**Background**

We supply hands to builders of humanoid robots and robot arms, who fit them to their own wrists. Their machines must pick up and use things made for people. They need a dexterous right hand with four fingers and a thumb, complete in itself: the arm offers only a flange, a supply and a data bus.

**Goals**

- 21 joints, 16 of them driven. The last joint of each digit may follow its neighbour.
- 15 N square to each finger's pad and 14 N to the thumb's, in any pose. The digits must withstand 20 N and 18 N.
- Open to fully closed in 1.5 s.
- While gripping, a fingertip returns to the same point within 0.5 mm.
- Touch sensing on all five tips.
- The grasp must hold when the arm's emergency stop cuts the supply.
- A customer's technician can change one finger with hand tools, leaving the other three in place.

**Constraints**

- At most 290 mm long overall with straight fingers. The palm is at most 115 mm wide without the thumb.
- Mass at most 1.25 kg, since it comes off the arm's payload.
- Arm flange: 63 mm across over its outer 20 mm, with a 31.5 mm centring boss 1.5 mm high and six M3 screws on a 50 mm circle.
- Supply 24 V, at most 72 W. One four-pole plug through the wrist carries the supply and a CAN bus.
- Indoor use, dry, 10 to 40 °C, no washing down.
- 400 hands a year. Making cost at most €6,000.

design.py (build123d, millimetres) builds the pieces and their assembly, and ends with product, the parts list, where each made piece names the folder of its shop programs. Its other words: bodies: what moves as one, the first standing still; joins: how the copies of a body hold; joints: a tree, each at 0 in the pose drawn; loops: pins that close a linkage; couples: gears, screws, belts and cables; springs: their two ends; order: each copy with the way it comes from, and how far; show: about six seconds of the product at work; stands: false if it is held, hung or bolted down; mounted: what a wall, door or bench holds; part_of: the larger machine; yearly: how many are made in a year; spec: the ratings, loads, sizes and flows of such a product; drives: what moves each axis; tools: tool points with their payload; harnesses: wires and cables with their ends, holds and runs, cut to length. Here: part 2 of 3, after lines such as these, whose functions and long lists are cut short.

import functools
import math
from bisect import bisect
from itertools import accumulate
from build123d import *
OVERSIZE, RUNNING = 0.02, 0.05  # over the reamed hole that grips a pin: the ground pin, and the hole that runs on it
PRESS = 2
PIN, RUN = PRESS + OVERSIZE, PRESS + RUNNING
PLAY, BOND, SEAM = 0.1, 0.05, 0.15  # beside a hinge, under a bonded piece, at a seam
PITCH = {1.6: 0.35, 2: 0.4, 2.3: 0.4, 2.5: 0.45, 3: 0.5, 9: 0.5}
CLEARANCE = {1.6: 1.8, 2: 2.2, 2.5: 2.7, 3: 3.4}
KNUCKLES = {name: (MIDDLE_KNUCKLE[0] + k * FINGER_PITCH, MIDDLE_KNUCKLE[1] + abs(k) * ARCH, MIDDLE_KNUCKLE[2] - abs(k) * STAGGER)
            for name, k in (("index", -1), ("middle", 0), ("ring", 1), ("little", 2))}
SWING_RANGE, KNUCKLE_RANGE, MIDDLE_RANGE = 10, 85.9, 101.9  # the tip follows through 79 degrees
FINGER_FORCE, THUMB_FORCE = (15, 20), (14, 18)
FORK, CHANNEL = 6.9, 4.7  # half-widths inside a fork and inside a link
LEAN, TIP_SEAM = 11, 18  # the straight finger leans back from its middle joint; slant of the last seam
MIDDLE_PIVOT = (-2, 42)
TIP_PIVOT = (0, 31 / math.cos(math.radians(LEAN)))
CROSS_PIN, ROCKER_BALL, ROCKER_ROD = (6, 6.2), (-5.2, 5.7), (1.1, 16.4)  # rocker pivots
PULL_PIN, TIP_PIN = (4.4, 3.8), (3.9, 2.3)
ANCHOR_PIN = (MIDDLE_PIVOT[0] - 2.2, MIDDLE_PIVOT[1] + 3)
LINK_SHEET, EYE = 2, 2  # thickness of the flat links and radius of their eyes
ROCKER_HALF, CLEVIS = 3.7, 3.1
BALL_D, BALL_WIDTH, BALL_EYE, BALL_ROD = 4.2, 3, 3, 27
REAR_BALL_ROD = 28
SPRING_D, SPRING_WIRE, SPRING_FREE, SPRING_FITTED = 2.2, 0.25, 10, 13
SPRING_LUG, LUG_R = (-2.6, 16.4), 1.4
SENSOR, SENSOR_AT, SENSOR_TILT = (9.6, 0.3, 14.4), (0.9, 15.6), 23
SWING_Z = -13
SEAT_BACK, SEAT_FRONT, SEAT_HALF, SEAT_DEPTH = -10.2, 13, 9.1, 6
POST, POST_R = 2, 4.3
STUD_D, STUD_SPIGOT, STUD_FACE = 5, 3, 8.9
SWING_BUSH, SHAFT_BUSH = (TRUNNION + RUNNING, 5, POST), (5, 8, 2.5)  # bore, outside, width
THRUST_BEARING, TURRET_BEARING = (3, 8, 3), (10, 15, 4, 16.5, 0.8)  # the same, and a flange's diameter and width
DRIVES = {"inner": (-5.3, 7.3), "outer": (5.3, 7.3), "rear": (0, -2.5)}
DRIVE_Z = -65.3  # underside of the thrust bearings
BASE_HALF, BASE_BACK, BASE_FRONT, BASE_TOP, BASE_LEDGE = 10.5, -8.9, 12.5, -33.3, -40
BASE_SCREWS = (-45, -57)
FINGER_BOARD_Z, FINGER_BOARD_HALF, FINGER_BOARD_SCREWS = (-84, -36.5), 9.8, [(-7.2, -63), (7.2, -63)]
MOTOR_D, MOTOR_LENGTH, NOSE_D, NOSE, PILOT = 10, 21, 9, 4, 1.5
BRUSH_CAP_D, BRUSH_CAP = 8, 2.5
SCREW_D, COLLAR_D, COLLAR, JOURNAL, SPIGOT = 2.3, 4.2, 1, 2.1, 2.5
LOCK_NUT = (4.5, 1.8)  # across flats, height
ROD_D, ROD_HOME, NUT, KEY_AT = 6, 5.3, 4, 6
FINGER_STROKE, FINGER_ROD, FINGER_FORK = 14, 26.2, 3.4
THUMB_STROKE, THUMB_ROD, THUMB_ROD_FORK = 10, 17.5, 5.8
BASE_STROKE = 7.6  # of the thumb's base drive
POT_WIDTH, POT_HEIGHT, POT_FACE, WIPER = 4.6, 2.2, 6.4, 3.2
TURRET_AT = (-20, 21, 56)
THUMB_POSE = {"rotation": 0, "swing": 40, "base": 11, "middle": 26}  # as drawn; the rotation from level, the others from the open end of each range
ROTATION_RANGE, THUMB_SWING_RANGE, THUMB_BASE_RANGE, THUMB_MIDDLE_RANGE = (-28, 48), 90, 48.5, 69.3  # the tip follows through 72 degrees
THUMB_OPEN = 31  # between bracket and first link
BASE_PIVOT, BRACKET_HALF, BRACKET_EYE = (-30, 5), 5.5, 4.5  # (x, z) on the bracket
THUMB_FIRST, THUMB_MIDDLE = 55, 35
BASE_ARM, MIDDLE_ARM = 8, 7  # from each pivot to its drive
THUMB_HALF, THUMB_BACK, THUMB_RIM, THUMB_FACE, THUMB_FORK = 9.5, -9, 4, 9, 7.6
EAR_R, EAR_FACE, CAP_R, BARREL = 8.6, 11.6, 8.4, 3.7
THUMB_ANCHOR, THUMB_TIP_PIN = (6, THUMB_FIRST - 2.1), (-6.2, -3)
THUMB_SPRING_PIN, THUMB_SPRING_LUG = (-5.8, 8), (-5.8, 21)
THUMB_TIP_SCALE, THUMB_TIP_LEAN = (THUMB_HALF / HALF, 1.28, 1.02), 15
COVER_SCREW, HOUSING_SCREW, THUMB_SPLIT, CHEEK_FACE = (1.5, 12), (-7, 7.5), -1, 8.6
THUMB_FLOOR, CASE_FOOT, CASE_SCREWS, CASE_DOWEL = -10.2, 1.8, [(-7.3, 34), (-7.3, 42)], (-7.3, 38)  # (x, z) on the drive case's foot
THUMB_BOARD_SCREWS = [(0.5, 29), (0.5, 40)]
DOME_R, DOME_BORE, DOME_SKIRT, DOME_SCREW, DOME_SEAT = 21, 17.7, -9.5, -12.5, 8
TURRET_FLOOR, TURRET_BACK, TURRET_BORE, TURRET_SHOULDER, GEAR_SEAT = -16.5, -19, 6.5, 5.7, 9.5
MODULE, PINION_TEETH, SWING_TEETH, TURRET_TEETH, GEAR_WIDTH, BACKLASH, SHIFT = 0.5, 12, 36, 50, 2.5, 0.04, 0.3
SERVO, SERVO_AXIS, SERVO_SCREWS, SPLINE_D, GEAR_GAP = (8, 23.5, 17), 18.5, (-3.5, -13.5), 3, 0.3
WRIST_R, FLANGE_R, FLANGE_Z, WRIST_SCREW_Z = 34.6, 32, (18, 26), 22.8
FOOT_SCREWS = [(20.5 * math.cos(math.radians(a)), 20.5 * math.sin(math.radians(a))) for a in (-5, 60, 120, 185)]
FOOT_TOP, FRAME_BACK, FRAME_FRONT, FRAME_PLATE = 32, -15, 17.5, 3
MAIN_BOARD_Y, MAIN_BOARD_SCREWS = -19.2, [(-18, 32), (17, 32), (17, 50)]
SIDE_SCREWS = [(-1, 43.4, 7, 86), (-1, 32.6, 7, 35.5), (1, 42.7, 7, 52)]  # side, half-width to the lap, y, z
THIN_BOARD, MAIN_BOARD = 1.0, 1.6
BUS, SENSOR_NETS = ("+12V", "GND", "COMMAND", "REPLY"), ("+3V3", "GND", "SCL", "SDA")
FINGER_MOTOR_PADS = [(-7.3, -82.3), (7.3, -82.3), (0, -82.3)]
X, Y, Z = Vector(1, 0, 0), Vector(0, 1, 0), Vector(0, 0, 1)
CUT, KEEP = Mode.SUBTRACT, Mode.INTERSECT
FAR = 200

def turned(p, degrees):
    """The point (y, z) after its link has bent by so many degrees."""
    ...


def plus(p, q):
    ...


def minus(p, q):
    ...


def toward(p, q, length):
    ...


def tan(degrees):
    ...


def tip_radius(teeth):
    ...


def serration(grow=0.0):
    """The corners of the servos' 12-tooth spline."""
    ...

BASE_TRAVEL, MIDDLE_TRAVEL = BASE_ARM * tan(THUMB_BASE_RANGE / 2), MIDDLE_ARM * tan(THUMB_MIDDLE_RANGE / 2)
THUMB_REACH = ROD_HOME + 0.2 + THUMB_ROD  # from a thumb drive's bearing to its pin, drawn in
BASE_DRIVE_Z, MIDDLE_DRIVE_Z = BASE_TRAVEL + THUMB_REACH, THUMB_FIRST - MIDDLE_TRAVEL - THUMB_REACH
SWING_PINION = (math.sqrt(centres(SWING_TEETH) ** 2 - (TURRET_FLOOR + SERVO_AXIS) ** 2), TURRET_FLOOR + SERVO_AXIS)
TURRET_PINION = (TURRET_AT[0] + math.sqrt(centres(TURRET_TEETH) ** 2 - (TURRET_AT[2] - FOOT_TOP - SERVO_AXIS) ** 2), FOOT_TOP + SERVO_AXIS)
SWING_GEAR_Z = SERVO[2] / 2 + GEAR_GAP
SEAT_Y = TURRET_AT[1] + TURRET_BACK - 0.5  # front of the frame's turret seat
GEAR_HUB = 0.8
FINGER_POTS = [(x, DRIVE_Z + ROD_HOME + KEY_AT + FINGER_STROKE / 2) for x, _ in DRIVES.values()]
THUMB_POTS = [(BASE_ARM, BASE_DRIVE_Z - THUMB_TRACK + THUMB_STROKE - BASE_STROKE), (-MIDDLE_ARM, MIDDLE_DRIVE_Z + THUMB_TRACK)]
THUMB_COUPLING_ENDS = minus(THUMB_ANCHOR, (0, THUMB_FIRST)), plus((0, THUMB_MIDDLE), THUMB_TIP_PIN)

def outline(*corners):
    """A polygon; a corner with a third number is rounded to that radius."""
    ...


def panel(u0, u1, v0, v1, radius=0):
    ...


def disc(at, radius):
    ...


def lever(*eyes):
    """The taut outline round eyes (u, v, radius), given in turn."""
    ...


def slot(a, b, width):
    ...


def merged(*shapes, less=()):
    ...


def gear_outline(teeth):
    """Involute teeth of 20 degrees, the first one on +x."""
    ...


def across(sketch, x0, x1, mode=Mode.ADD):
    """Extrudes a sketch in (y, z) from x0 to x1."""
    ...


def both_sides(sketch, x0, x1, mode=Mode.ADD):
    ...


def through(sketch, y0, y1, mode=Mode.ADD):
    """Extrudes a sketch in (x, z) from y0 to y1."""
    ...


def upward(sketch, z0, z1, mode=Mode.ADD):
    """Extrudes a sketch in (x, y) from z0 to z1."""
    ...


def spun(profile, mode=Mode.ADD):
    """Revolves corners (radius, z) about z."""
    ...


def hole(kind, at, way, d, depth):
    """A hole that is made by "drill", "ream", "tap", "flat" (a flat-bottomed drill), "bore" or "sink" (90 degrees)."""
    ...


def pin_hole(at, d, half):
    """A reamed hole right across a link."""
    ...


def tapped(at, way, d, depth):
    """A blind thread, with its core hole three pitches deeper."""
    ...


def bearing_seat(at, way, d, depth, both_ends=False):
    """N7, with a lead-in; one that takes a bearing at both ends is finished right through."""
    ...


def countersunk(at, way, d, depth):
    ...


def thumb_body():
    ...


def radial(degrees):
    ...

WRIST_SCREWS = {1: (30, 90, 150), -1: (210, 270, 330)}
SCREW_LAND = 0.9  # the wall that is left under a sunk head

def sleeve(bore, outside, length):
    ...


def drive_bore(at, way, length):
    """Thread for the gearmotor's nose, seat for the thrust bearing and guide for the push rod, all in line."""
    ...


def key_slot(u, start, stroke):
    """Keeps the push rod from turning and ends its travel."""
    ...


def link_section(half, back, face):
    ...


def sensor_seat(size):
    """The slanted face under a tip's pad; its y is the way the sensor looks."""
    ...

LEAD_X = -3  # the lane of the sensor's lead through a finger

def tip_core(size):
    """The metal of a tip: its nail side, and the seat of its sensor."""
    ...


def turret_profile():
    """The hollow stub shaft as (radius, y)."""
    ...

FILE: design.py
def make_turret():
    gap, top = BRACKET_HALF + PLAY, SERVO[2] / 2
    post = merged(disc((0, 0), BRACKET_HALF), panel(-BRACKET_HALF, BRACKET_HALF, TURRET_FLOOR, 0))
    edge = SWING_PINION[0] + SERVO[0] / 2
    with BuildPart() as turret:
        revolve(outline(*turret_profile()), Axis.Y)
        through(outline((-7, top, 2), (edge, top, 2.6), (edge, 2 - top, 2.6), (BRACKET_HALF, DOME_SCREW - 3), (-BRACKET_HALF, DOME_SCREW - 3), (-7, -top)), TURRET_BACK, TURRET_FLOOR)
        upward(post, gap, top)
        upward(post, DOME_SCREW - 3, -gap)
        through(panel(-2.5, 2.5, DOME_SCREW - 3, DOME_SCREW + 3), 0, DOME_SEAT)
        through(disc((0, 0), TURRET_BORE / 2), -FAR, TURRET_FLOOR, CUT)
        hole("flat", (0, 0, top), -Z, 7, top + gap + SHAFT_BUSH[2] + 0.5)
        bearing_seat((0, 0, top), -Z, SHAFT_BUSH[1], top + gap + SHAFT_BUSH[2])
        tapped((0, DOME_SEAT, DOME_SCREW), -Y, 2, 4.5)
        for along in SERVO_SCREWS:
            countersunk((SWING_PINION[0], TURRET_BACK, top + along), Y, 2, TURRET_FLOOR - TURRET_BACK)
    return turret.part


def make_turret_dome():
    with BuildPart() as dome:
        Sphere(DOME_R)
        for corner in ((11, 8), (11.8, -6.3)):  # widened for the servo's corners
            through(lever((0, 0, DOME_BORE), (*corner, 5.1)), -DOME_R, DOME_SEAT, CUT)
        through(disc((11.9, 8.5), 5.1), -DOME_R, 5, CUT)  # room for the pinion
        through(slot(*[(x, SWING_GEAR_Z + GEAR_WIDTH / 2) for x in (-4.5, 4.5)], 5), 0, tip_radius(SWING_TEETH) + 0.4, CUT)  # room for the swing gear
        through(panel(-30, 30, -30, 30), -30, DOME_SKIRT, CUT)
        through(panel(-40, BRACKET_HALF + 1, -BRACKET_HALF - 0.3, BRACKET_HALF + 0.5, 2.2), -30, 30, CUT)  # the bracket swings in this slot
        hole("flat", (0, DOME_R, DOME_SCREW), -Y, 4.2, DOME_R - DOME_SEAT - 2.5)
        hole("drill", (0, DOME_R, DOME_SCREW), -Y, CLEARANCE[2], DOME_R - DOME_SEAT)
    return dome.part


def swing_shaft_profile():
    r, end, top = SHAFT_BUSH[0] / 2 - 0.015, -BRACKET_HALF - PLAY - SHAFT_BUSH[2], tip_radius(SWING_TEETH)
    return [(0, end), (r - 0.3, end), (r, end + 0.3), (r, SERVO[2] / 2), (r + 0.4, SERVO[2] / 2), (r + 0.4, SWING_GEAR_Z),
            (top, SWING_GEAR_Z), (top, SWING_GEAR_Z + GEAR_WIDTH), (0, SWING_GEAR_Z + GEAR_WIDTH)]


def make_swing_gear():
    with BuildPart() as gear:
        spun([(min(r, 4), z) for r, z in swing_shaft_profile()])
        upward(gear_outline(SWING_TEETH), SWING_GEAR_Z, SWING_GEAR_Z + GEAR_WIDTH)
        hole("ream", (0, SHAFT_BUSH[0] / 2, 0), -Y, PRESS, SHAFT_BUSH[0])
    return gear.part


def make_turret_gear():
    with BuildPart() as gear:
        upward(disc((0, 0), TURRET_SHOULDER), -GEAR_HUB, 0)
        upward(gear_outline(TURRET_TEETH), 0, GEAR_WIDTH)
        upward(disc((0, 0), GEAR_SEAT / 2), -5, 5, CUT)
    return gear.part


def make_pinion():
    with BuildPart() as gear:
        upward(gear_outline(PINION_TEETH), 0, GEAR_WIDTH)
        upward(outline(*serration(0.03)), -5, 5, CUT)
    return gear.part


def yoke_slot(pivot, arm, travel, way):
    """The ends of the radial slot in which a thumb drive's pin works its lever."""
    return [toward(pivot, plus(pivot, way), r) for r in (arm - PLAY, math.hypot(arm, travel) + PLAY)]


BASE_YOKE = yoke_slot(BASE_PIVOT, BASE_ARM, BASE_TRAVEL, turned((0, 1), THUMB_OPEN + THUMB_BASE_RANGE / 2))
MIDDLE_YOKE = yoke_slot((0, 0), MIDDLE_ARM, MIDDLE_TRAVEL, (-MIDDLE_ARM, -MIDDLE_TRAVEL))
BLADE, BASE_PIN = CLEVIS / 2 - BOND, 3
LEVER_SHEET, LEVER_PIN = 3, (BASE_PIVOT[0] + 6.5, 0)
YOKE_WIDTH, YOKE_BUSH, YOKE_EYE = PIN + 0.04, 3.4, 2.6  # widths of a slot and of the middle link's bush, and the radius of the eye round it


def make_thumb_lever(grinding=0.0):
    """Hardened, ground in its pivot bore, pinned and bonded in the bracket; the base drive's pin runs in its slot."""
    with BuildPart() as blade:
        through(merged(lever((*BASE_YOKE[1], 2.4), (*BASE_PIVOT, 3), (*LEVER_PIN, 2.4)), less=[slot(*BASE_YOKE, YOKE_WIDTH)]), -LEVER_SHEET / 2, LEVER_SHEET / 2)
        for (x, z), d in ((BASE_PIVOT, round(BASE_PIN + RUNNING - 2 * grinding, 2)), (LEVER_PIN, RUN)):
            hole("ream", (x, LEVER_SHEET / 2, z), -Y, d, LEVER_SHEET)
    return blade.part


def make_thumb_slot_bush():
    """Hardened, and bonded in the middle link's lever between the push rod's cheeks; the middle drive's pin runs in it."""
    with BuildPart() as liner:
        across(merged(slot(*MIDDLE_YOKE, YOKE_BUSH), less=[slot(*MIDDLE_YOKE, YOKE_WIDTH)]), -BLADE, BLADE)
    return liner.part


def make_swing_bracket():
    x, z = BASE_PIVOT
    with BuildPart() as bracket:
        through(merged(outline((0, -4.5), (x + 6, -4.5, 8), (x - 3.5, z - 2.8), (x, 4.5), (0, 4.5)), disc(BASE_PIVOT, BRACKET_EYE)), -BRACKET_HALF, BRACKET_HALF)
        upward(disc((0, 0), BRACKET_HALF), -BRACKET_HALF, BRACKET_HALF)
        upward(slot((x - 10, 0), (x + 10, 0), LEVER_SHEET + PLAY), LEVER_PIN[1] - 2.6, 20, CUT)
        hole("ream", (LEVER_PIN[0], BRACKET_HALF, LEVER_PIN[1]), -Y, PRESS, 2 * BRACKET_HALF)
        way = outline((-7, -1.8, 1.6), (x + 2, -1.8, 5), (x, z), (x - 6, z + 6), (x + 9, z + 6), (x + 9, 1.8, 2), (-7, 1.8, 1.6))
        through(merged(way, less=[disc(BASE_PIVOT, 2.5)]), -BRACKET_HALF, -2.3, CUT)  # groove for the thumb's wires
        hole("ream", (0, 0, BRACKET_HALF), -Z, SHAFT_BUSH[0], 2 * BRACKET_HALF)
        hole("ream", (0, -BRACKET_HALF, 0), Y, PRESS, 2 * BRACKET_HALF)
        hole("ream", (x, -BRACKET_HALF, z), Y, BASE_PIN + RUNNING, 2 * BRACKET_HALF)
    return bracket.part


def side_screw_holes(at, inside=CHEEK_FACE, land=1.2):
    for side in (1, -1):
        hole("flat", (side * (inside + 5), *at), X * -side, 3.2, 5 - land)
        hole("drill", (side * (inside + 5), *at), X * -side, CLEARANCE[1.6], 5)


def cover_outline(gap=0.0):
    """The thumb cover from the side."""
    edge = THUMB_SPLIT + gap
    return outline((20, 9 + gap), (11, 4.6 + gap, 3), (6.5, 4.6 + gap, 2), (edge, 8.5 + gap, 3), (edge, 44 - gap, 7), (9, 48.6 - gap, 6), (20, 48.6 - gap))


def make_thumb_housing():
    top = (0, THUMB_FIRST)
    with BuildPart() as housing:
        add(thumb_body())
        side = outline((-20, -7.5), (7, -7.5, 7), (7, 20), (5, THUMB_FIRST - 4), (-6, THUMB_FIRST), (-20, THUMB_FIRST))
        across(merged(side, less=[cover_outline()]), -20, 20, KEEP)
        both_sides(disc(top, EAR_R), THUMB_HALF, EAR_FACE)
        both_sides(disc(top, EAR_R + 0.1), EAR_FACE, 20, CUT)
        through(panel(-THUMB_HALF - PLAY, THUMB_HALF + PLAY, 16, 80, 2.1), THUMB_FLOOR, 20, CUT)
        through(panel(-CHEEK_FACE, CHEEK_FACE, 3.2, 30, 2.1), -10, 20, CUT)
        through(panel(-5.4, 5.4, 4.4, 80, 1.6), -11.4, 20, CUT)
        through(panel(-3.4, 3.4, 4.4, 34, 1.6), -MIDDLE_ARM - 5.2, 20, CUT)
        through(panel(-BRACKET_HALF - PLAY, BRACKET_HALF + PLAY, -20, 10), -8, 20, CUT)
        pin_hole((0, 0), BASE_PIN, 12)
        pin_hole(top, STUD_D, EAR_FACE)
        pin_hole(THUMB_ANCHOR, PRESS, EAR_FACE)
        side_screw_holes(HOUSING_SCREW)
        for x, z in CASE_SCREWS:
            tapped((x, THUMB_FLOOR, z), -Y, 1.6, 2.8)
        for kind, d in (("drill", PRESS - 0.1), ("ream", PRESS)):
            hole(kind, (CASE_DOWEL[0], THUMB_FLOOR, CASE_DOWEL[1]), -Y, d, 3.2)
    return housing.part


def make_thumb_cover():
    with BuildPart() as cover:
        add(thumb_body())
        across(merged(cover_outline(SEAM), less=[disc((0, THUMB_FIRST), EAR_R + 0.4)]), -20, 20, KEEP)
        through(panel(-11, 11, 17, 44, 2.1), -20, 7.5, CUT)
        through(panel(-THUMB_HALF - PLAY, THUMB_HALF + PLAY, 17, 60, 2.1), -20, 11.2, CUT)
        through(panel(-CHEEK_FACE, CHEEK_FACE, -20, 30), -20, 7.5, CUT)
        through(panel(-7.8, 7.8, -20, 30), -20, 11.2, CUT)
        through(panel(-4.6, 4.6, -20, 60), -20, BASE_ARM + 4.6, CUT)
        through(panel(-4.6, 4.6, -20, 7, 2.1), -20, 20, CUT)
        through(panel(-4.6, 4.6, 18, 60, 2.1), -20, BASE_ARM + 5.6, CUT)
        side_screw_holes(COVER_SCREW)
    return cover.part


THUMB_LANE = 4.1  # y of the groove for the thumb's wires
GUIDE_LIP = 2  # the middle drive's guide is square and so much longer, since its lever presses the push rod outward


def make_thumb_drive_case():
    """Holds the two drives of the first thumb link head to tail."""
    drives = ((BASE_ARM, BASE_DRIVE_Z, -1), (-MIDDLE_ARM, MIDDLE_DRIVE_Z, 1))
    guide, wall = THUMB_REACH + 0.5, POT_FACE - POT_HEIGHT - 0.2
    with BuildPart() as case:
        across(panel(-1.8, 2.8, 9.5, 44), -wall, wall)
        for y, z, way in drives:
            upward(merged(disc((0, y), wall), panel(-wall, wall, *sorted((0, y)))), z, z + way * guide)
            upward(merged(disc((0, y), 5.2), panel(-5.2, 5.2, *sorted((0.5, y)))), z - way * (NOSE - PLAY), z + way * 5)
        upward(panel(-wall, wall, -MIDDLE_ARM - wall, -BARREL - 0.6), MIDDLE_DRIVE_Z + 5, MIDDLE_DRIVE_Z + guide + GUIDE_LIP)
        cheek = lever((*COVER_SCREW, 2.5), (*HOUSING_SCREW, 2.5))
        across(merged(cheek, less=[panel(-20, -1.8, 0, 20)]), -CHEEK_FACE, CHEEK_FACE)
        across(panel(-1.8, 0.5, 7.2, 12), -wall, wall)
        both_sides(cheek, BRACKET_HALF + PLAY, CHEEK_FACE)
        through(panel(PLAY - THUMB_HALF, 0, CASE_SCREWS[0][1] - 2.5, CASE_SCREWS[1][1] + 2.5), THUMB_FLOOR, THUMB_FLOOR + CASE_FOOT)  # its dowel takes the drives' thrust
        for kind, d, (x, z) in (("ream", RUN, CASE_DOWEL), *(("drill", CLEARANCE[1.6], at) for at in CASE_SCREWS)):
            hole(kind, (x, THUMB_FLOOR, z), Y, d, CASE_FOOT)
        for at in THUMB_BOARD_SCREWS:
            across(disc(at, 2), 0, POT_FACE)
            tapped((POT_FACE, *at), -X, 1.6, 3.7)
        for (y, z, way), stroke, lip in zip(drives, (BASE_STROKE, THUMB_STROKE), (0, GUIDE_LIP)):
            drive_bore((0, y, z), Z * way, guide + lip)
            across(key_slot(y, z + way * (ROD_HOME + KEY_AT), way * stroke), 0, 10, CUT)
            through(panel(-CLEVIS / 2 - PLAY, CLEVIS / 2 + PLAY, *sorted((z + way * (guide - 4), z + way * 40))), y - 8, y + 8, CUT)
        across(disc((0, 0), BRACKET_EYE + 0.3), -10, 10, CUT)
        across(slot((THUMB_LANE, -2), (THUMB_LANE, 17), 2.4), 3.3, 10, CUT)
        for at in (COVER_SCREW, HOUSING_SCREW):
            for side in (1, -1):
                hole("drill", (side * CHEEK_FACE, *at), X * -side, 1.6 - PITCH[1.6], 4.5 if at == COVER_SCREW else 3)
                hole("tap", (side * CHEEK_FACE, *at), X * -side, 1.6, 3.4 if at == COVER_SCREW else 3)
    return case.part


def thumb_cap_profile():
    ear, journal = EAR_FACE - THUMB_HALF - PLAY, BASE_PIN / 2 - 0.015
    return [(0, -ear - 5), (journal - 0.3, -ear - 5), (journal, -ear - 4.7), (journal, -ear), (STUD_D / 2 - 0.2, -ear), (STUD_D / 2 + 0.012, 0.4 - ear), (STUD_D / 2 + 0.012, 0),
            (CAP_R, 0), (CAP_R, 0.9), (CAP_R - 0.7, 1.6), (0, 1.6)]


def make_thumb_cap():
    """Pressed into the housing's ear; its journal carries the middle link."""
    with BuildPart() as cap:
        spun(thumb_cap_profile())
    return cap.part


THUMB_CHANNEL, THUMB_LID, LID_SCREW, LID_LUG = 6, (10, 27.5), (1.9, 19), 2.4


def make_thumb_middle_link():
    top = (0, THUMB_MIDDLE)
    with BuildPart() as link:
        upward(link_section(THUMB_HALF, THUMB_BACK, 12), -10, 50)
        wall = outline((-10, 3), (-4.4, 3), (-3, 1.2), (0, 0), (1.6, 3), (1.6, 6.4, 1.6), (THUMB_RIM, 8.6), (THUMB_RIM, THUMB_LID[1]), (-10, THUMB_MIDDLE - 5.7))
        across(merged(wall, disc((0, 0), BARREL)), -THUMB_HALF, THUMB_HALF, KEEP)
        across(merged(lever((*top, 4.1), (2.2, THUMB_MIDDLE - 1.6, 4.8)), panel(-3, THUMB_RIM, 26, THUMB_MIDDLE - 2)), PLAY - THUMB_FORK, THUMB_FORK - PLAY)
        through(panel(-THUMB_CHANNEL, THUMB_CHANNEL, BARREL + 0.3, 26, 1.6), THUMB_BACK + 1.2, 20, CUT)
        through(panel(-CHANNEL, CHANNEL, 20, 60), THUMB_BACK + 1.2, 20, CUT)
        for side in (1, -1):  # the drive's fork and the sensor's lead pass beside the lever
            upward(panel(*sorted((side * BLADE, side * THUMB_CHANNEL)), THUMB_BACK + 1.3, -BARREL - PLAY, 1.7), 0, 7, CUT)
        across(lever((*MIDDLE_YOKE[1], YOKE_EYE), (0, 0, 3), (-6, 2.5, 1.5)), -BLADE, BLADE)
        across(slot(*MIDDLE_YOKE, YOKE_BUSH + 2 * BOND), -5, 5, CUT)
        pin_hole((0, 0), BASE_PIN, THUMB_HALF)
        pin_hole(top, RUN, THUMB_FORK)
        pin_hole(THUMB_SPRING_PIN, PRESS, THUMB_HALF)
        side_screw_holes(LID_SCREW, THUMB_CHANNEL, 1.7)
    return link.part


def make_thumb_middle_cover():
    with BuildPart() as cover:
        upward(outline((-THUMB_HALF, THUMB_RIM), (THUMB_HALF, THUMB_RIM), (THUMB_HALF, THUMB_FACE, 4), (-THUMB_HALF, THUMB_FACE, 4)), *THUMB_LID)
        y, z = LID_SCREW
        across(panel(y - 2, THUMB_RIM, z - 4, z + 4), BOND - THUMB_CHANNEL, THUMB_CHANNEL - BOND)
        upward(panel(LID_LUG - THUMB_CHANNEL, THUMB_CHANNEL - LID_LUG, -10, THUMB_FACE - 1.4), -FAR, FAR, CUT)
        for side in (1, -1):
            for kind, d in (("drill", 1.6 - PITCH[1.6]), ("tap", 1.6)):
                hole(kind, (side * THUMB_CHANNEL, y, z), X * -side, d, LID_LUG)
    return cover.part


def make_thumb_tip():
    with BuildPart() as tip:
        add(tip_core(THUMB_TIP_SCALE), rotation=(THUMB_TIP_LEAN, 0, 0))
        across(merged(outline((-14, -5.5), (-3.4, -5.5, 2.5), (0, 0), (2.9, 0.8), (2.9, 5.6, 2.1), (14, 5.6), (14, 40), (-14, 40)), disc((0, 0), 3)), -12, 12, KEEP)
        for floor, corner in ((-4.3, 1.6), (-0.5, 1.1)):
            through(panel(-THUMB_FORK, THUMB_FORK, -20, 6.9, corner), floor, 20, CUT)
        through(panel(-LINK_SHEET / 2 - PLAY, LINK_SHEET / 2 + PLAY, -20, 0.5, 1.05), -12, 20, CUT)
        through(slot((-LEAD_X, 3), (-LEAD_X, 12), 2.2), -1.5, 20, CUT)  # way for the sensor's lead
        pin_hole((0, 0), PRESS, THUMB_HALF + PLAY)
        pin_hole(THUMB_TIP_PIN, PRESS, THUMB_HALF)
    return tip.part


# ---- Bought parts
def make_gearmotor():
    """Motor and two planet stages; the threaded nose clamps the thrust bearing."""
    r, pilot = MOTOR_D / 2, (THRUST_BEARING[1] - PLAY) / 2
    with BuildPart() as case:
        spun([(0, -4.1), (2.8, -4.1), (2.8, 0), (pilot, 0), (pilot, -PILOT), (NOSE_D / 2, -PILOT), (NOSE_D / 2, -NOSE), (r, -NOSE), (r, -8), (r - 0.2, -8.2), (r, -8.4),
              (r, BRUSH_CAP - MOTOR_LENGTH), (BRUSH_CAP_D / 2, BRUSH_CAP - MOTOR_LENGTH), (BRUSH_CAP_D / 2, -MOTOR_LENGTH), (0, -MOTOR_LENGTH)])
    return case.part


def make_planet_carrier():
    with BuildPart() as carrier:
        spun([(0, -4.05), (2.75, -4.05), (2.75, -COLLAR), (PRESS / 2, -COLLAR), (PRESS / 2, -3.6), (0, -3.6)])
    return carrier.part


def make_lock_nut():
    flats, height = LOCK_NUT
    with BuildPart() as nut:
        with BuildSketch():
            RegularPolygon(flats / 2, 6, major_radius=False)
        extrude(amount=height)
        spun([(SCREW_D / 2, 0), (COLLAR_D / 2, 0), (3, 0.5), (3, height - 0.5), (COLLAR_D / 2, height), (SCREW_D / 2, height)], KEEP)
    return nut.part


def make_servo():
    with BuildPart() as case:
        upward(panel(-SERVO[0] / 2, SERVO[0] / 2, -SERVO_AXIS, SERVO[1] - SERVO_AXIS, 0.8), -SERVO[2], 0)
        upward(disc((0, 0), SPLINE_D / 2 + 0.03), -4, 0, CUT)
        for z in SERVO_SCREWS:
            through(disc((0, z), 1), -SERVO_AXIS, 4 - SERVO_AXIS, CUT)
    return case.part


def make_servo_spline():
    with BuildPart() as spline:
        upward(disc((0, 0), SPLINE_D / 2), -3.95, GEAR_GAP)
        upward(outline(*serration()), GEAR_GAP, GEAR_GAP + GEAR_WIDTH)
    return spline.part


def potentiometer(stroke):
    """Lies on its board at z = 0, with its track along y."""
    half = (stroke + WIPER) / 2
    with BuildPart() as body:
        upward(panel(-POT_WIDTH / 2, POT_WIDTH / 2, -half - 0.6, half + 0.6), 0, POT_HEIGHT)
        upward(panel(-WIPER / 2 - BOND, WIPER / 2 + BOND, -half - 0.1, half + 0.1), 0.5, POT_HEIGHT, CUT)
    return body.part


def make_wiper():
    with BuildPart() as wiper:
        upward(merged(panel(-WIPER / 2, WIPER / 2, -WIPER / 2, WIPER / 2), less=[disc((0, 0), PRESS / 2)]), 0.5 + BOND, POT_HEIGHT)
    return wiper.part


def make_tactile_array():
    with BuildPart() as film:
        through(panel(-SENSOR[0] / 2, SENSOR[0] / 2, -SENSOR[2] / 2, SENSOR[2] / 2, 1), 0, SENSOR[1])
    return film.part


def make_pivot_ball():
    with BuildPart() as ball:
        Sphere(BALL_D / 2, rotation=(0, 90, 0))
        across(merged(disc((0, 0), BALL_D), less=[disc((0, 0), RUN / 2)]), -BALL_WIDTH / 2, BALL_WIDTH / 2, KEEP)
    return ball.part


def bearing(bore, outside, width, flange=0, rim=0):
    """Its inner ring, and its outer ring with balls and shields."""
    race = bore + 0.32 * (outside - bore)
    with BuildPart() as outer:
        for d, length in ((outside, width), (flange, rim))[:2 if flange else 1]:
            upward(merged(disc((0, 0), d / 2), less=[disc((0, 0), race / 2 + 0.03)]), 0, length)
    return sleeve(bore, race, width), outer.part


def dowel(d, length):
    with BuildPart() as pin:
        upward(disc((0, 0), (d + OVERSIZE) / 2), 0, length)
        chamfer(pin.edges().filter_by(GeomType.CIRCLE), d / 10)
    return pin.part


def screw(d, length, sunk=False):
    """A socket screw, cap or countersunk."""
    head, key = {1.6: (3, 1.5), 2: (3.8, 1.5), 2.5: (4.5, 2), 3: (5.5, 2.5)}[d]
    top = [(d / 2, -0.62 * d), (1.12 * d, 0), (0, 0)] if sunk else [(d / 2, 0), (head / 2, 0), (head / 2, 0.9 * d), (head / 2 - 0.1 * d, d), (0, d)]
    with BuildPart() as part:
        spun([(0, -length), (0.38 * d, -length), (d / 2, 0.12 * d - length), *top])
        with BuildSketch(Plane.XY.offset(top[-1][1])):
            RegularPolygon(key / 2 * (0.8 if sunk else 1), 6, major_radius=False)
        extrude(amount=-0.55 * d, mode=CUT)
    return part.part


# ---- Places
PLACES, BODIES = {}, {"palm": []}
JOINS, JOINTS, LOOPS, COUPLES, SPRINGS, AXES, TOOLS, LOADS = [], [], [], [], [], [], [], []
ALONG_X, TO_BACK = Rot(0, 90, 0), Rot(90, 0, 0)


def put(piece, place, body, **joins):
    """Adds a copy to a body, joined to the copies named under press, glue or solder, and gives its name."""
    PLACES.setdefault(piece, []).append(place)
    name = f"{piece}-{len(PLACES[piece])}"
    BODIES.setdefault(body, []).append(name)
    for how, others in joins.items():
        JOINS.extend([name, other, how] for other in ([others] if isinstance(others, str) else others))
    return name


def copies(piece, part):
    return [place * part for place in PLACES[piece]]


def spot(frame, *point):
    return [round(v, 4) for v in (frame * Pos(*point)).position]


def heading(frame, way):
    return [round(v, 6) for v in (frame * Pos(Vector(way))).position - frame.position]


def facing(at, way):
    return Plane(at, z_dir=way).location


def bent(pivot, degrees):
    return Pos(0, *pivot) * Rot(-degrees, 0, 0)


def aimed(a, b, x=0.0):
    """From the point a in (y, z), with z toward b."""
    return Pos(x, 0, 0) * bent(a, math.degrees(math.atan2(*minus(b, a))))


def pin(frame, at, length, body, x=0.0, d=PRESS, **joins):
    return put(f"Dowel {d:g}x{length}", frame * Pos(x - length / 2, *at) * ALONG_X, body, **joins)


def rings(name, place, inner, outer):
    """A ball bearing: for each ring the body, and the copy that it is pressed into or onto."""
    return [put(f"{name} {ring} ring", place, body, press=seat) for ring, (body, seat) in (("inner", inner), ("outer", outer))]


def joint(name, kind, on, moves, frame, at=(0, 0, 0), axis=-X, **more):
    JOINTS.append({"name": name, "type": kind, "on": on, "moves": moves, "at": spot(frame, *at), "axis": heading(frame, axis), **more})


def loop(a, b, frame, at, **more):
    LOOPS.append({"between": [a, b], "at": spot(frame, *at), "axis": heading(frame, X), **more})


def step(names, frame=None, way=None, travel=30):
    """A step of the assembly: what is put on, and the way it comes from."""
    names = [names] if isinstance(names, str) else list(names)
    return {"put": names, **({"from": heading(frame, way), "travel": travel} if frame else {})}


def group(name, *steps):
    return {"group": name, "steps": list(steps)}


# A drive's motor gives 1.3 mN m rated (0.65 A) and 2 mN m at its bridge's 1 A limit. Through 36:1 (80%) and the greased
# 0.4 mm lead (35%) that is 200 N rated and 310 N peak at the push rod, and 10 mm/s at 54,000 rpm.
# 15 N on a finger's pad asks at most 155 N of each front drive and 285 N of the rear one.
RATED_THRUST, PEAK_THRUST = 200, 310
REAR_ARM = 5  # the rear drive's mean lever on the middle joint; it runs from 2.2 in a full hook to 7.8 on a straight finger
SERVO_RATED, SERVO_PEAK = 0.25, 0.55


def axis(name, by, arm, speed, **more):
    AXES.append({"joint": name, "by": by, "rated": round(RATED_THRUST * arm / 1000, 2), "peak": round(PEAK_THRUST * arm / 1000, 2), "speed": speed, **more})


def linear_drive(name, size, frame, body, case, out, key, reach):
    """A drive in its case, with the push rod so far out. Gives its gearmotor, push rod, wiper and steps of assembly."""
    turning, sliding = f"{name} screw", f"{name} push rod"
    motor = [put("Gearmotor", frame, body), put("Planet carrier", frame, turning)]
    spindle = put(f"{size} lead screw", frame, turning, press=motor[1])
    thrust = rings("Thrust bearing", frame, (turning, spindle), (body, case))
    nut = put("Lock nut", frame * Pos(0, 0, THRUST_BEARING[2]), turning)
    rod = put(f"{size} push rod", frame * Pos(0, 0, ROD_HOME + out), sliding)
    level, length = Z * (ROD_HOME + out + KEY_AT), 2 * round((reach - 2.4) / 2)
    key_pin = put(f"Dowel 2x{length}", frame * facing(level + key * 1.35, key), sliding, press=rod)
    wiper = put(f"{size} wiper", frame * Plane(level + key * reach, x_dir=Z, z_dir=-key).location, sliding, press=key_pin)
    joint(sliding, "slide", body, sliding, frame, (0, 0, ROD_HOME + out + NUT), Z)
    joint(turning, "hinge", body, turning, frame, (0, 0, THRUST_BEARING[2] / 2), Z)
    COUPLES.append({"follows": turning, "drive": sliding, "ratio": -360 / PITCH[SCREW_D], "between": [spindle, rod]})
    steps = [group(name, step(motor), step(spindle, frame, Z, 10), step(thrust, frame, Z), step(nut, frame, Z)),
             step(f"@{name}", frame, -Z, 60), step(rod, frame, Z, 45), step(key_pin, frame, key, 25)]
    return motor, rod, wiper, steps


def driver_board(name, size, place, body, pots, wipers, screws):
    """A digit's board with its potentiometers underneath. Gives the steps that fit it."""
    board = put(f"{size} board", place, body)
    tracks = [put(f"{size} potentiometer", place * Pos(*at) * Rot(0, 180, 0), body, solder=board) for at in pots]
    fixings = [put("Screw M1.6x4", place * Pos(*at, THIN_BOARD), body) for at in screws]
    return [group(f"{name} board", step(board), *[step(pair, place, -Z, 10) for pair in zip(tracks, wipers)]),
            step(f"@{name} board", place, Z, 20), step(fixings, place, Z, 15)]


def padded_tip(name, piece, frame, size, newtons, lean=0):
    tip = put(piece, frame, name)
    frame = frame * Rot(lean, 0, 0)
    film = put("Tactile array", frame * sensor_seat(size), name, glue=tip)
    pad = put(f"{piece} pad", frame, name, glue=tip)
    TOOLS.append({"on": pad, "at": spot(frame * sensor_seat(size), 0, 3, 0), "payload_kg": round(newtons[0] / 9.81, 2)})
    LOADS.append({"on": tip, "newtons": newtons[1], "at": spot(frame * sensor_seat(size), 0, 0, 0), "way": heading(frame * sensor_seat(size), -Y)})
    return tip, group(name, step(tip), step(film, frame, Y, 15), step(pad, frame, Y, 25))


def tip_spring(frame, lug, peg, link, body):
    """Hooked between the coupling link's lug and a pin of the middle link."""
    start = toward(peg, lug, PIN / 2)
    spring = put("Tip spring", frame * aimed(start, lug), body)
    SPRINGS.append({"copy": spring, "from": [body, spot(frame, 0, *start)], "to": [link, spot(frame, 0, *toward(start, lug, SPRING_FITTED))]})
    return spring


def finger_frames(name):
    knuckle = Pos(KNUCKLES[name])
    middle = knuckle * bent(MIDDLE_PIVOT, -LEAN)
    return knuckle, middle, middle * bent(TIP_PIVOT, 0)


def finger(name):
    """A finger module. The two front drives bend the knuckle together and swing it against each other; the rear one bends the middle joint."""
    k, m, t = finger_frames(name)
    seat, first, middle, tip, rocker, pull, coupling = (f"{name} {b}" for b in ("seat", "first link", "middle link", "tip", "rocker", "pull rod", "coupling"))
    base = put("Finger base", k, "palm")
    steps, motors, wipers, hung = [step(base)], {}, [], []
    seat_copy, first_copy, middle_copy = put("Swing seat", k, seat), put("First link", k, first), put("Middle link", m, middle)
    rocker_copy, pull_copy, coupling_copy = put("Rocker", k, rocker), put("Pull rod", k, pull), put("Coupling link", m, coupling)
    tip_copy, tip_group = padded_tip(tip, "Fingertip", t, (1, 1, 1), FINGER_FORCE)
    joint(f"{name} swing", "hinge", "palm", seat, k, (0, 0, SWING_Z), Y, range=[-SWING_RANGE, SWING_RANGE])
    joint(f"{name} knuckle", "hinge", seat, first, k, range=[0, KNUCKLE_RANGE])
    joint(f"{name} middle joint", "hinge", first, middle, m, range=[0, MIDDLE_RANGE])
    joint(f"{name} tip joint", "hinge", middle, tip, t)
    joint(rocker, "hinge", first, rocker, k, (0, *CROSS_PIN))
    joint(pull, "hinge", middle, pull, m, (0, *PULL_PIN))
    joint(coupling, "hinge", tip, coupling, t, (0, *TIP_PIN))
    loop(pull, rocker, k, (0, *ROCKER_ROD))
    loop(coupling, first, k, (0, *ANCHOR_PIN))
    for which, (x, y) in DRIVES.items():
        drive = f"{name} {which}"
        piece, length, upper, driven = ("Rear ball rod", REAR_BALL_ROD, ROCKER_BALL, rocker) if which == "rear" else ("Ball rod", BALL_ROD, CROSS_PIN, first)
        lower = (y, upper[1] - math.sqrt(length ** 2 - (upper[0] - y) ** 2))
        motors[which], rod, wiper, fitting = linear_drive(drive, "Finger", k * Pos(x, y, DRIVE_Z), "palm", base, lower[1] - FINGER_ROD - ROD_HOME - DRIVE_Z, -Y, y - BASE_BACK)
        link = put(piece, k * aimed(lower, upper, x), f"{drive} ball rod")
        balls = [put("Pivot ball", k * Pos(x, *at), body) for at, body in ((lower, f"{drive} push rod"), (upper, driven))]
        clevis = pin(k, lower, 6, f"{drive} push rod", x, press=rod)
        joint(f"{drive} ball rod", "ball", f"{drive} push rod", f"{drive} ball rod", k * aimed(lower, upper, x), axis=Z)
        loop(f"{drive} ball rod", driven, k, (x, *upper), type="ball")
        wipers.append(wiper)
        steps += fitting
        hung += [group(f"{drive} ball rod", step(link), step(balls, k, X, 8)), {"put": [f"@{drive} ball rod"], "path": [[0, 2.5, 0], [0, 0, 45]][which != "rear":]}, step(clevis, k, X * math.copysign(1, x), 20)]
    steps += [step(seat_copy, k, Z), *hung]
    for y, out in ((SEAT_BACK - PLAY - POST, -Y), (SEAT_FRONT + PLAY + POST, Y)):
        place = k * facing((0, y, SWING_Z), -out)
        steps += [step(put("Swing bush", place, "palm", press=base), k, out, 10), step(put("Dowel 3x6", place * Pos(0, 0, -0.3), seat, press=seat_copy), k, out, 10)]
    steps += [group(rocker, step(rocker_copy), step(pull_copy, k, Z, 15), step(pin(k, ROCKER_ROD, 6, rocker, press=rocker_copy), k, X, 12)),
              step(f"@{rocker}", k, Y), step(pin(k, ROCKER_BALL, 6, rocker, press=rocker_copy), k, X, 20),
              group(first, step(first_copy), step(coupling_copy, k, Y, 20), step(pin(k, ANCHOR_PIN, 6, first, CHANNEL - PLAY - 3, press=first_copy), k, X, 15)),
              step(f"@{first}", k, -Y, 40),
              *[step(put("Knuckle stud", k * facing(X * side * (FORK - PLAY), X * side), seat, press=seat_copy), k, X * side, 10) for side in (1, -1)],
              step(pin(k, CROSS_PIN, 16, first, press=first_copy), k, X, 22), step(middle_copy, m, Z, 50), tip_group, step(f"@{tip}", t, Z, 20)]
    for frame, at, body in ((m, PULL_PIN, middle), (t, TIP_PIN, tip)):
        steps.append(step([put("Spacer", frame * facing((side * CHANNEL, *at), X * -side), body) for side in (1, -1)], frame, Y, 15))
    steps += [step([pin(k, MIDDLE_PIVOT, 16, first, press=first_copy), pin(m, PULL_PIN, 13, middle, press=middle_copy),
                    pin(m, TIP_PIVOT, 16, middle, press=middle_copy), pin(t, TIP_PIN, 13, tip, press=tip_copy)], k, X, 22),
              step(tip_spring(m, SPRING_LUG, TIP_PIVOT, coupling, middle), m, Y, 20)]
    steps += driver_board(name, "Finger", k * Pos(0, BASE_BACK, 0) * TO_BACK, "palm", FINGER_POTS, wipers, FINGER_BOARD_SCREWS)
    for piece, frame, body, link in (("First", k, first, first_copy), ("Middle", m, middle, middle_copy)):
        carrier = put(f"{piece} carrier", frame, body, glue=link)
        steps += [step(carrier, frame, Y, 15), step(put(f"{piece} pad", frame, body, glue=carrier), frame, Y, 15)]
    axis(f"{name} swing", motors["inner"], 2 * DRIVES["outer"][0], 113, **{"with": f"{name} knuckle"})
    axis(f"{name} knuckle", motors["outer"], 2 * CROSS_PIN[0], 74, **{"with": f"{name} swing"})
    axis(f"{name} middle joint", motors["rear"], REAR_ARM, 114, **{"with": f"{name} knuckle"})
    fixings = [put("Sunk screw M2.5x8", k * facing((0, BASE_FRONT + FRAME_PLATE, z), Y), "palm") for z in BASE_SCREWS]
    return [group(name, *steps), step(f"@{name}", k, -Y, 70), step(fixings, k, Y, 20)]


def thumb_tip_angle(middle):
    """The angle at which the coupling link holds the thumb's tip."""
    anchor = minus(turned(THUMB_COUPLING_ENDS[0], -middle), (0, THUMB_MIDDLE))
    span, arm = math.hypot(*anchor), math.hypot(*THUMB_TIP_PIN)
    opening = math.acos((span ** 2 + arm ** 2 - math.dist(*THUMB_COUPLING_ENDS) ** 2) / (2 * span * arm))
    return math.degrees(math.atan2(*anchor) + opening - math.atan2(*THUMB_TIP_PIN)) % 360


THUMB_OUT = {"thumb swing": 60 - THUMB_POSE["swing"]}  # from here on the thumb turns and bends clear of the palm
HAND = Location()
TURRET = Pos(TURRET_AT) * Rot(0, THUMB_POSE["rotation"], 0)
BRACKET = TURRET * Rot(0, 0, -THUMB_POSE["swing"])
THUMB = BRACKET * Plane((BASE_PIVOT[0], 0, BASE_PIVOT[1]), x_dir=-Y, z_dir=-X).location * bent((0, 0), THUMB_OPEN + THUMB_POSE["base"])
THUMB_LINK = THUMB * bent((0, THUMB_FIRST), THUMB_POSE["middle"])
THUMB_TIP = THUMB_LINK * bent((0, THUMB_MIDDLE), thumb_tip_angle(THUMB_POSE["middle"]))

THUMB_BOARD = THUMB * Plane.YZ.offset(POT_FACE).location
THUMB_DRIVES = {"base": THUMB * Pos(0, BASE_ARM, BASE_DRIVE_Z) * Rot(180, 0, 0), "middle": THUMB * Pos(0, -MIDDLE_ARM, MIDDLE_DRIVE_Z)}


def servo_drive(name, plane, at, body, wheel, teeth, angle, speed):
    """A servo at (x, y) on the plane of its wheel, which stands at that angle. Gives its steps of assembly."""
    frame, turning = plane * Pos(*at, -GEAR_GAP), f"{name} pinion"
    line = math.degrees(math.atan2(at[1], at[0]))
    in_mesh = Rot(0, 0, line + 180 + (180 + (line - angle) * teeth) / PINION_TEETH)
    servo = [put("Servo", frame, body), put("Servo spline", frame * in_mesh, turning)]
    pinion = put("Pinion", plane * Pos(*at) * in_mesh, turning, glue=servo[1])
    joint(turning, "hinge", body, turning, frame, axis=-Z)
    COUPLES.append({"follows": turning, "drive": name, "ratio": -teeth / PINION_TEETH, "between": [pinion, wheel]})
    gain = 0.9 * teeth / PINION_TEETH
    AXES.append({"joint": name, "by": servo, "rated": round(SERVO_RATED * gain, 2), "peak": round(SERVO_PEAK * gain, 2), "speed": speed})
    return frame, group(f"{name} servo", step(servo), step(pinion, frame, Z, 10))


def thumb_turret():
    """The turret turns in the frame, and carries the bracket that swings the thumb out of the palm's plane."""
    rotation, swing = THUMB_POSE["rotation"], THUMB_POSE["swing"]
    turret, bracket = put("Turret", TURRET, "turret"), put("Swing bracket", BRACKET, "swing bracket")
    joint("thumb rotation", "hinge", "palm", "turret", TURRET, (0, TURRET_BACK - 2, 0), Y, range=[a - rotation for a in ROTATION_RANGE], after=THUMB_OUT)
    joint("thumb swing", "hinge", "turret", "swing bracket", TURRET, axis=-Z, range=[-swing, THUMB_SWING_RANGE - swing], after={"thumb base": -THUMB_POSE["base"]})
    gear = put("Swing gear", BRACKET, "swing bracket")
    key = put("Dowel 2x10", BRACKET * Pos(0, 5, 0) * TO_BACK, "swing bracket", press=[gear, bracket])
    lower, upper = (put("Shaft bush", TURRET * Pos(0, 0, z - PLAY - SHAFT_BUSH[2]), "turret", press=turret) for z in (-BRACKET_HALF, SERVO[2] / 2))
    servo, swing_servo = servo_drive("thumb swing", TURRET * Pos(0, 0, SWING_GEAR_Z), SWING_PINION, "turret", gear, SWING_TEETH, -swing, 188)
    fixings = [put("Sunk screw M2x6", servo * facing((0, TURRET_BACK - TURRET_FLOOR - SERVO_AXIS, z), -Y), "turret") for z in SERVO_SCREWS]
    x, _, z = TURRET_AT
    front, rear = (rings("Turret bearing", facing((x, y, z), way), ("turret", turret), ("palm", "Palm frame-1")) for y, way in ((SEAT_Y, -Y), (FRAME_BACK, Y)))
    plane = Pos(x, FRAME_BACK - GEAR_HUB, z) * TO_BACK
    wheel = put("Turret gear", plane, "turret", press=turret)
    servo, turret_servo = servo_drive("thumb rotation", plane, minus(TURRET_PINION, (x, z)), "palm", wheel, TURRET_TEETH, 0, 112)
    feet = [put("Screw M2x6", servo * facing((0, -SERVO_AXIS - 3, along), -Y), "palm") for along in SERVO_SCREWS]
    return [group("turret", step(turret), step(lower, TURRET, Z), step(upper, TURRET, Z, 10), step(bracket, BRACKET, -X), step(gear, TURRET, Z), step(key, BRACKET, Y, 20),
                  swing_servo, step("@thumb swing servo", TURRET, X), step(fixings, TURRET, -Y)),
            step(front, HAND, Y), step(rear, HAND, -Y, 15), step("@turret", HAND, Y, 50),
            turret_servo, step("@thumb rotation servo", HAND, -Y), step(feet, HAND, -Z, 15), step(wheel, HAND, -Y, 15)]


def side_screws(at, body, frame=THUMB, seat=CHEEK_FACE + 1.2):
    return [step(put("Screw M1.6x4", frame * facing((side * seat, *at), X * side), body), frame, X * side, 12) for side in (1, -1)]


def thumb():
    """The thumb's three links. Its drives work slotted levers on the bracket and on the middle link."""
    first, middle, tip, coupling = (f"thumb {b}" for b in ("first link", "middle link", "tip", "coupling"))
    base, bend = THUMB_POSE["base"], THUMB_POSE["middle"]
    housing, case, link = put("Thumb housing", THUMB, first), put("Thumb drive case", THUMB, first), put("Thumb middle link", THUMB_LINK, middle)
    tip_copy, tip_group = padded_tip(tip, "Thumb tip", THUMB_TIP, THUMB_TIP_SCALE, THUMB_FORCE, THUMB_TIP_LEAN)
    ends = turned(THUMB_COUPLING_ENDS[0], -bend), plus((0, THUMB_MIDDLE), turned(THUMB_TIP_PIN, thumb_tip_angle(bend)))
    moved = aimed(*ends) * aimed(*THUMB_COUPLING_ENDS).inverse()
    coupling_copy = put("Thumb coupling link", THUMB_LINK * moved, coupling)
    joint("thumb base", "hinge", "swing bracket", first, THUMB, range=[-base, THUMB_BASE_RANGE - base], after=THUMB_OUT)
    joint("thumb middle joint", "hinge", first, middle, THUMB_LINK, range=[-bend, THUMB_MIDDLE_RANGE - bend])
    joint("thumb tip joint", "hinge", middle, tip, THUMB_TIP)
    joint(coupling, "hinge", tip, coupling, THUMB_TIP, (0, *THUMB_TIP_PIN))
    loop(coupling, first, THUMB, (0, *THUMB_ANCHOR))
    yokes = {"base": (BASE_ARM, BASE_ARM * tan(base - THUMB_BASE_RANGE / 2)), "middle": (-MIDDLE_ARM, THUMB_FIRST + MIDDLE_ARM * tan(bend - THUMB_MIDDLE_RANGE / 2))}
    steps, wipers, pins = [step(case)], [], {}
    for which, start, pivot, lever_body, name, speed in (("base", BASE_DRIVE_Z, 0, "swing bracket", "thumb base", 41), ("middle", MIDDLE_DRIVE_Z, THUMB_FIRST, middle, "thumb middle joint", 62)):
        y, z = yokes[which]
        motor, rod, wiper, fitting = linear_drive(f"thumb {which} drive", "Thumb", THUMB_DRIVES[which], first, case, abs(z - start) - THUMB_ROD - ROD_HOME, X, POT_FACE)
        pins[which] = pin(THUMB, (y, z), 5, f"thumb {which} drive push rod", press=rod)
        loop(lever_body, f"thumb {which} drive push rod", THUMB, (0, y, z), type="slot", along=heading(THUMB, Vector(0, y, z - pivot).normalized()))
        axis(name, motor, abs(y), speed)
        wipers.append(wiper)
        steps += fitting
    steps += driver_board("thumb", "Thumb", THUMB_BOARD, first, THUMB_POTS, wipers, THUMB_BOARD_SCREWS)
    on_foot = lambda at, way: THUMB * facing((at[0], THUMB_FLOOR + CASE_FOOT, at[1]), way)
    steps += [group(middle, step(link), step(put("Thumb slot bush", THUMB_LINK, middle, glue=link), THUMB_LINK, X, 15)),
              step(f"@{middle}", THUMB, Z), step(pins["middle"], THUMB, -X, 20),
              group("thumb housing", step(housing), step(put("Dowel 2x4", on_foot(CASE_DOWEL, -Y), first, press=housing), THUMB, Y)), step("@thumb housing", THUMB, -Y, 40),
              step([put("Screw M1.6x4", on_foot(at, Y), first) for at in CASE_SCREWS], THUMB, Y)]
    steps += [*side_screws(HOUSING_SCREW, first), step(coupling_copy, THUMB_LINK, Z, 50), tip_group, step(f"@{tip}", THUMB_TIP, Z, 25),
              step([pin(THUMB, THUMB_ANCHOR, 22, first, press=housing), pin(THUMB_TIP, (0, 0), 18, tip, press=tip_copy),
                    pin(THUMB_TIP, THUMB_TIP_PIN, 10, tip, press=tip_copy), pin(THUMB_LINK, THUMB_SPRING_PIN, 16, middle, press=link)], THUMB, X),
              *[step(put("Thumb cap", THUMB * facing((side * EAR_FACE, 0, THUMB_FIRST), X * side), first, press=housing), THUMB, X * side, 15) for side in (1, -1)],
              {**step(tip_spring(THUMB_LINK, spot(moved, 0, *THUMB_SPRING_LUG)[1:], THUMB_SPRING_PIN, coupling, middle)), "path": [heading(THUMB_LINK, X * -3), heading(THUMB_LINK, Y * 20)]},
              step(put("Thumb middle cover", THUMB_LINK, middle), THUMB_LINK, Y, 8), *side_screws(LID_SCREW, middle, THUMB_LINK, THUMB_CHANNEL + 1.7),
              step(put("Thumb cover", THUMB, first), THUMB, Y), *side_screws(COVER_SCREW, first)]
    blade = put("Thumb lever", BRACKET, "swing bracket", glue="Swing bracket-1")
    key = put("Dowel 2x6", BRACKET * Pos(LEVER_PIN[0], 3.7, LEVER_PIN[1]) * TO_BACK, "swing bracket", press="Swing bracket-1")
    return [step(blade, BRACKET, -X, 20), step(key, BRACKET, Y, 12), group("thumb", *steps), step("@thumb", THUMB, Z, 40), step([pin(THUMB, (0, 0), 20, first, d=BASE_PIN, press=housing), pins["base"]], THUMB, -X)]


def hand():
    """The order of assembly, from the frame outward. For service the palm shell lifts off over the straight, swung-out thumb; a finger then comes out with two screws and one plug."""
    steps = [step(put("Palm frame", HAND, "palm")), *thumb_turret(), step(put("Wrist flange", HAND, "palm"), HAND, -Z, 20),
             step([put("Screw M3x10", facing((*at, FLANGE_Z[0] + 3.5), -Z), "palm") for at in FOOT_SCREWS], HAND, -Z, 20)]
    for name in KNUCKLES:
        steps += finger(name)
    board = Pos(0, MAIN_BOARD_Y, 0) * TO_BACK
    steps += [step(put("Main board", board, "palm"), HAND, -Y), step([put("Screw M2x6", board * Pos(*at, MAIN_BOARD), "palm") for at in MAIN_BOARD_SCREWS], HAND, -Y, 15)]
    wrist = lambda side: [step(put("Screw M1.6x4", facing(radial(a) * (FLANGE_R + SCREW_LAND) + Z * WRIST_SCREW_Z, radial(a)), "palm"), HAND, radial(a), 12) for a in WRIST_SCREWS[side]]
    palm, back = put("Palm shell", HAND, "palm"), put("Back shell", HAND, "palm")
    steps += [{"put": [put("Turret dome", TURRET, "turret")], "path": [[0, 8, 0], [3, 5, 0], [1.5, 3, 0], [0, 40, 0]]},
              step(put("Screw M2x6", TURRET * facing((0, DOME_SEAT + 2.5, DOME_SCREW), Y), "turret"), TURRET, Y, 20),
              group("palm shell", step(palm), step(put("Palm pad", HAND, "palm", glue=palm), HAND, Y)),
              {"put": ["@palm shell"], "path": [[0, 19, 0], [-5, 0, 0], [0, 50, 0]]}, *wrist(1), *thumb(),
              group("back shell", step(back), step(put("Window", HAND, "palm", glue=back), HAND, -Y, 15)), step("@back shell", HAND, -Y, 60), *wrist(-1)]
    return steps + [step(put("Screw M1.6x4", facing((side * (half + SCREW_LAND), y, z), X * side), "palm"), HAND, X * side, 12) for side, half, y, z in SIDE_SCREWS]


ORDER = hand()

# ---- Wiring
# Rails: 24 V, 3 A and CAN enter at the wrist's Micro-Fit socket, through a 4 A fuse; the arm's stop button cuts this supply.
#   12 V, 5 A: from the main board's converter, by one bus lead to each digit board and one lead to each servo,
#     each behind its own resettable fuse. A digit's controller keeps the sum of its motors' supply currents within 1 A.
#   3.3 V, 0.25 A: from a regulator on each board, for its controller, potentiometers and tactile array.
# Each gearmotor has its own H-bridge, limited to 1 A, and its own pair of leads. The lead screws lock, so there are no brakes.
HARNESSES, COLOURS = [], ("red", "black", "yellow", "white")
MOTOR_LEADS, FINGER_BUS, SENSOR_LEAD = (16, 16, 13), (38, 34, 27, 31), (78, 40, 30)  # free lengths


def socket(board, ref, frame=None, out=None, **more):
    return {"board": board, "ref": ref, **({"out": heading(frame, out)} if frame else {}), **more}


def fused(socket_number, nets):
    """The nets of a lead from the main board, whose supply pin lies behind a fuse."""
    return (f"+12V_{socket_number}>{nets[0]}", *nets[1:])


def lead(unit, frame, at, out):
    return {"on": unit, "by": "lead", "at": spot(frame, *at), "out": heading(frame, Vector(out).normalized()), "pitch": 0.7}


def dab(on, frame, at, along=Z, **more):
    return {"by": "glue", "on": on, "at": spot(frame, *at), "along": heading(frame, along), **more}


def harness(name, after, start, end, nets, size, amps, *via):
    """Wires pin to pin. via: free lengths, points and holds in turn; amps flow in the first two wires."""
    holds = {f"h{k}": hold for k, hold in enumerate(via) if isinstance(hold, dict)}
    HARNESSES.append({"name": name, "after": after, "ends": {"a": start, "b": end}, "holds": holds,
                      "runs": [["a", *(f"h{k}" if isinstance(v, dict) else v for k, v in enumerate(via)), "b"]],
                      "wires": [[net, f"a.{k}", f"b.{k}", f"{size} {colour}", amps if k < 3 else 0.01] for k, (net, colour) in enumerate(zip(nets, COLOURS), 1)]})


def motor_leads(name, after, board, k, frame, out, end, *via):
    harness(f"{name} motor", after, socket(board, f"J{k + 2}", frame, out), end, (f"M{k}A", f"M{k}B"), "AWG32 PTFE", 0.65, *via)


def wire_finger(name, n):
    k, m, t = finger_frames(name)
    board, level = f"Finger board-{n}", DRIVE_Z - MOTOR_LENGTH + 0.7
    for i, ((which, (x, y)), (lane, _), length) in enumerate(zip(DRIVES.items(), FINGER_MOTOR_PADS, MOTOR_LEADS), 1):
        way_out = ((x, y - 1, DRIVE_Z - MOTOR_LENGTH), -Z) if which == "rear" else ((lane, y - math.sqrt((BRUSH_CAP_D / 2) ** 2 - (lane - x) ** 2), level), -Y)
        motor_leads(f"{name} {which}", f"@{name} board", board, i, k, -Z, lead(f"Gearmotor-{3 * (n - 1) + i}", k, *way_out), length)
    harness(f"{name} bus", "Main board-1", socket("Main board-1", f"J{n + 1}", keyed="label"), socket(board, "J1", keyed="label"), fused(n + 1, BUS), "AWG28 PTFE", 1, FINGER_BUS[n - 1])
    harness(f"{name} sensor", f"@{name} board", socket(board, "J2", fitted_in_place=True, keyed="label"), lead(f"Tactile array-{n}", t * sensor_seat((1, 1, 1)), (LEAD_X, 0, -5.2), (0, -1, -0.5)),
            SENSOR_NETS, "AWG32 flex", 0.01,
            SENSOR_LEAD[0], spot(k, -6.5, -13, -29), spot(k, -5.6, -5.4, SWING_Z - 4), spot(k, -5.2, -5.4, 0), spot(k, -4.6, -4, 9), spot(k, -3.8, -4, 16), dab(f"First link-{n}", k, (-3.8, -1.5, 24)),
            SENSOR_LEAD[1], spot(m, LEAD_X, 1.9, 1.5), dab(f"Middle link-{n}", m, (-3.8, -1, 17)),
            SENSOR_LEAD[2], spot(t, LEAD_X, -2.5, 0))


def wire_thumb():
    board, main, cap = "Thumb board-1", "Main board-1", MOTOR_LENGTH - 0.7
    motor_leads("thumb base", "@thumb board", board, 1, THUMB, Z, lead("Gearmotor-13", THUMB, (BRUSH_CAP_D / 2, BASE_ARM, BASE_DRIVE_Z + cap), X), 7)
    motor_leads("thumb middle", "@thumb board", board, 2, THUMB, -Z, lead("Gearmotor-14", THUMB, (2.4, 3.2 - MIDDLE_ARM, MIDDLE_DRIVE_Z - cap), (0.7, 0.5, 0.5)), 15, spot(THUMB, 4.6, -2.9, 12))
    shaft = lambda x: [spot(TURRET, x, y, 0) for y in (FRAME_BACK - TURRET_AT[1] - 2, TURRET_FLOOR - 1)]
    harness("thumb bus", "@thumb", socket(main, "J6", fitted_in_place=True, keyed="label"), socket(board, "J1", THUMB, -Z, after="Thumb board-1"), fused(6, BUS), "AWG32 PTFE flex", 0.6,
            68, *shaft(-1.3), spot(BRACKET, -5, -7, 0), dab("Swing bracket-1", BRACKET, (-15, -3.8, 0), -X),
            32, spot(BRACKET, BASE_PIVOT[0] + 5.5, -3.9, 3), spot(THUMB, 4.4, THUMB_LANE, 3), dab("Thumb drive case-1", THUMB, (4.4, THUMB_LANE, 9), after="@thumb board"), 9.5)
    harness("thumb sensor", "Tip spring-5", socket(board, "J2", THUMB, Z, after="@thumb board"),
            lead("Tactile array-5", THUMB_TIP * Rot(THUMB_TIP_LEAN, 0, 0) * sensor_seat(THUMB_TIP_SCALE), (-LEAD_X, 0, -5.2), (0, -1, -1.5)), SENSOR_NETS, "AWG36 flex", 0.01,
            6, dab(board, THUMB, (POT_FACE + THIN_BOARD + 0.7, -5.5, 43.7), after="@thumb board"), 33, spot(THUMB_LINK, 4, -5, 2), dab("Thumb middle link-1", THUMB_LINK, (5.2, -3, 16)), 35, spot(THUMB_TIP, -LEAD_X, -2.5, 0))
    harness("swing servo", main, socket(main, "J7", keyed="label"), lead("Servo-1", TURRET, (SWING_PINION[0] - SERVO[0] / 2, -11, 0), -X), fused(7, ("+12V", "GND", "SWING")), "AWG32 PTFE flex", 0.5, 45, *shaft(1.3))
    harness("rotation servo", main, socket(main, "J8", keyed="label"), lead("Servo-2", HAND, (TURRET_PINION[0] + SERVO[0] / 2, -3, 47), X), fused(8, ("+12V", "GND", "ROTATION")), "AWG32 PTFE flex", 0.5, 18)


for number, digit in enumerate(KNUCKLES, 1):
    wire_finger(digit, number)
wire_thumb()

# ---- Pieces
SILVER, STEEL, BLACK = "anodised aluminium", "stainless steel", "#1e1e20 rubber"
MADE = {
    ("aluminium 6061-T6", SILVER): ["Back shell", "Palm shell", "Wrist flange", "Palm frame", "First carrier", "Middle carrier", "Turret dome", "Thumb cover", "Thumb middle cover"],
    ("aluminium 7075-T6", SILVER): ["First link", "Middle link", "Fingertip", "Turret", "Swing bracket", "Thumb housing", "Thumb drive case", "Thumb middle link", "Thumb tip"],
    ("aluminium 7075-T6", "#8c8566 anodised aluminium"): ["Finger base", "Swing seat", "Rocker"],
    ("stainless steel 303", STEEL): ["Thumb cap"],
    ("stainless steel 420", STEEL): ["Thumb lever", "Thumb slot bush"],
    ("alloy steel 42CrMo4", "blackened steel"): ["Turret gear", "Pinion"],
    ("case-hardening steel 16MnCr5", "blackened steel"): ["Swing gear"],
    ("stainless steel 304", STEEL): ["Finger lead screw", "Thumb lead screw", "Ball rod", "Rear ball rod", "Pull rod", "Coupling link", "Thumb coupling link"],
    ("free-cutting steel 11SMnPb30", "blackened steel"): ["Knuckle stud"],
    ("phosphor bronze", "bronze"): ["Finger push rod", "Thumb push rod", "Swing bush", "Shaft bush"],
    ("nickel silver", "nickel silver"): ["Spacer"],
    ("spring steel", "spring steel"): ["Tip spring"],
    ("silicone", BLACK): ["Palm pad", "First pad", "Middle pad", "Fingertip pad", "Thumb tip pad"],
    ("FR4", "#1d6b3a plastic"): ["Main board", "Finger board", "Thumb board"],
    ("acrylic", "#08080a plastic"): ["Window"]}
PIECES = {name: {"folder": name.lower().replace(" ", "_"), "material": material, "finish": finish} for (material, finish), names in MADE.items() for name in names}


def thread(male, d, start, end):
    return {"male": male, "d": d, "pitch": PITCH[d], "from": list(start), "to": list(end)}
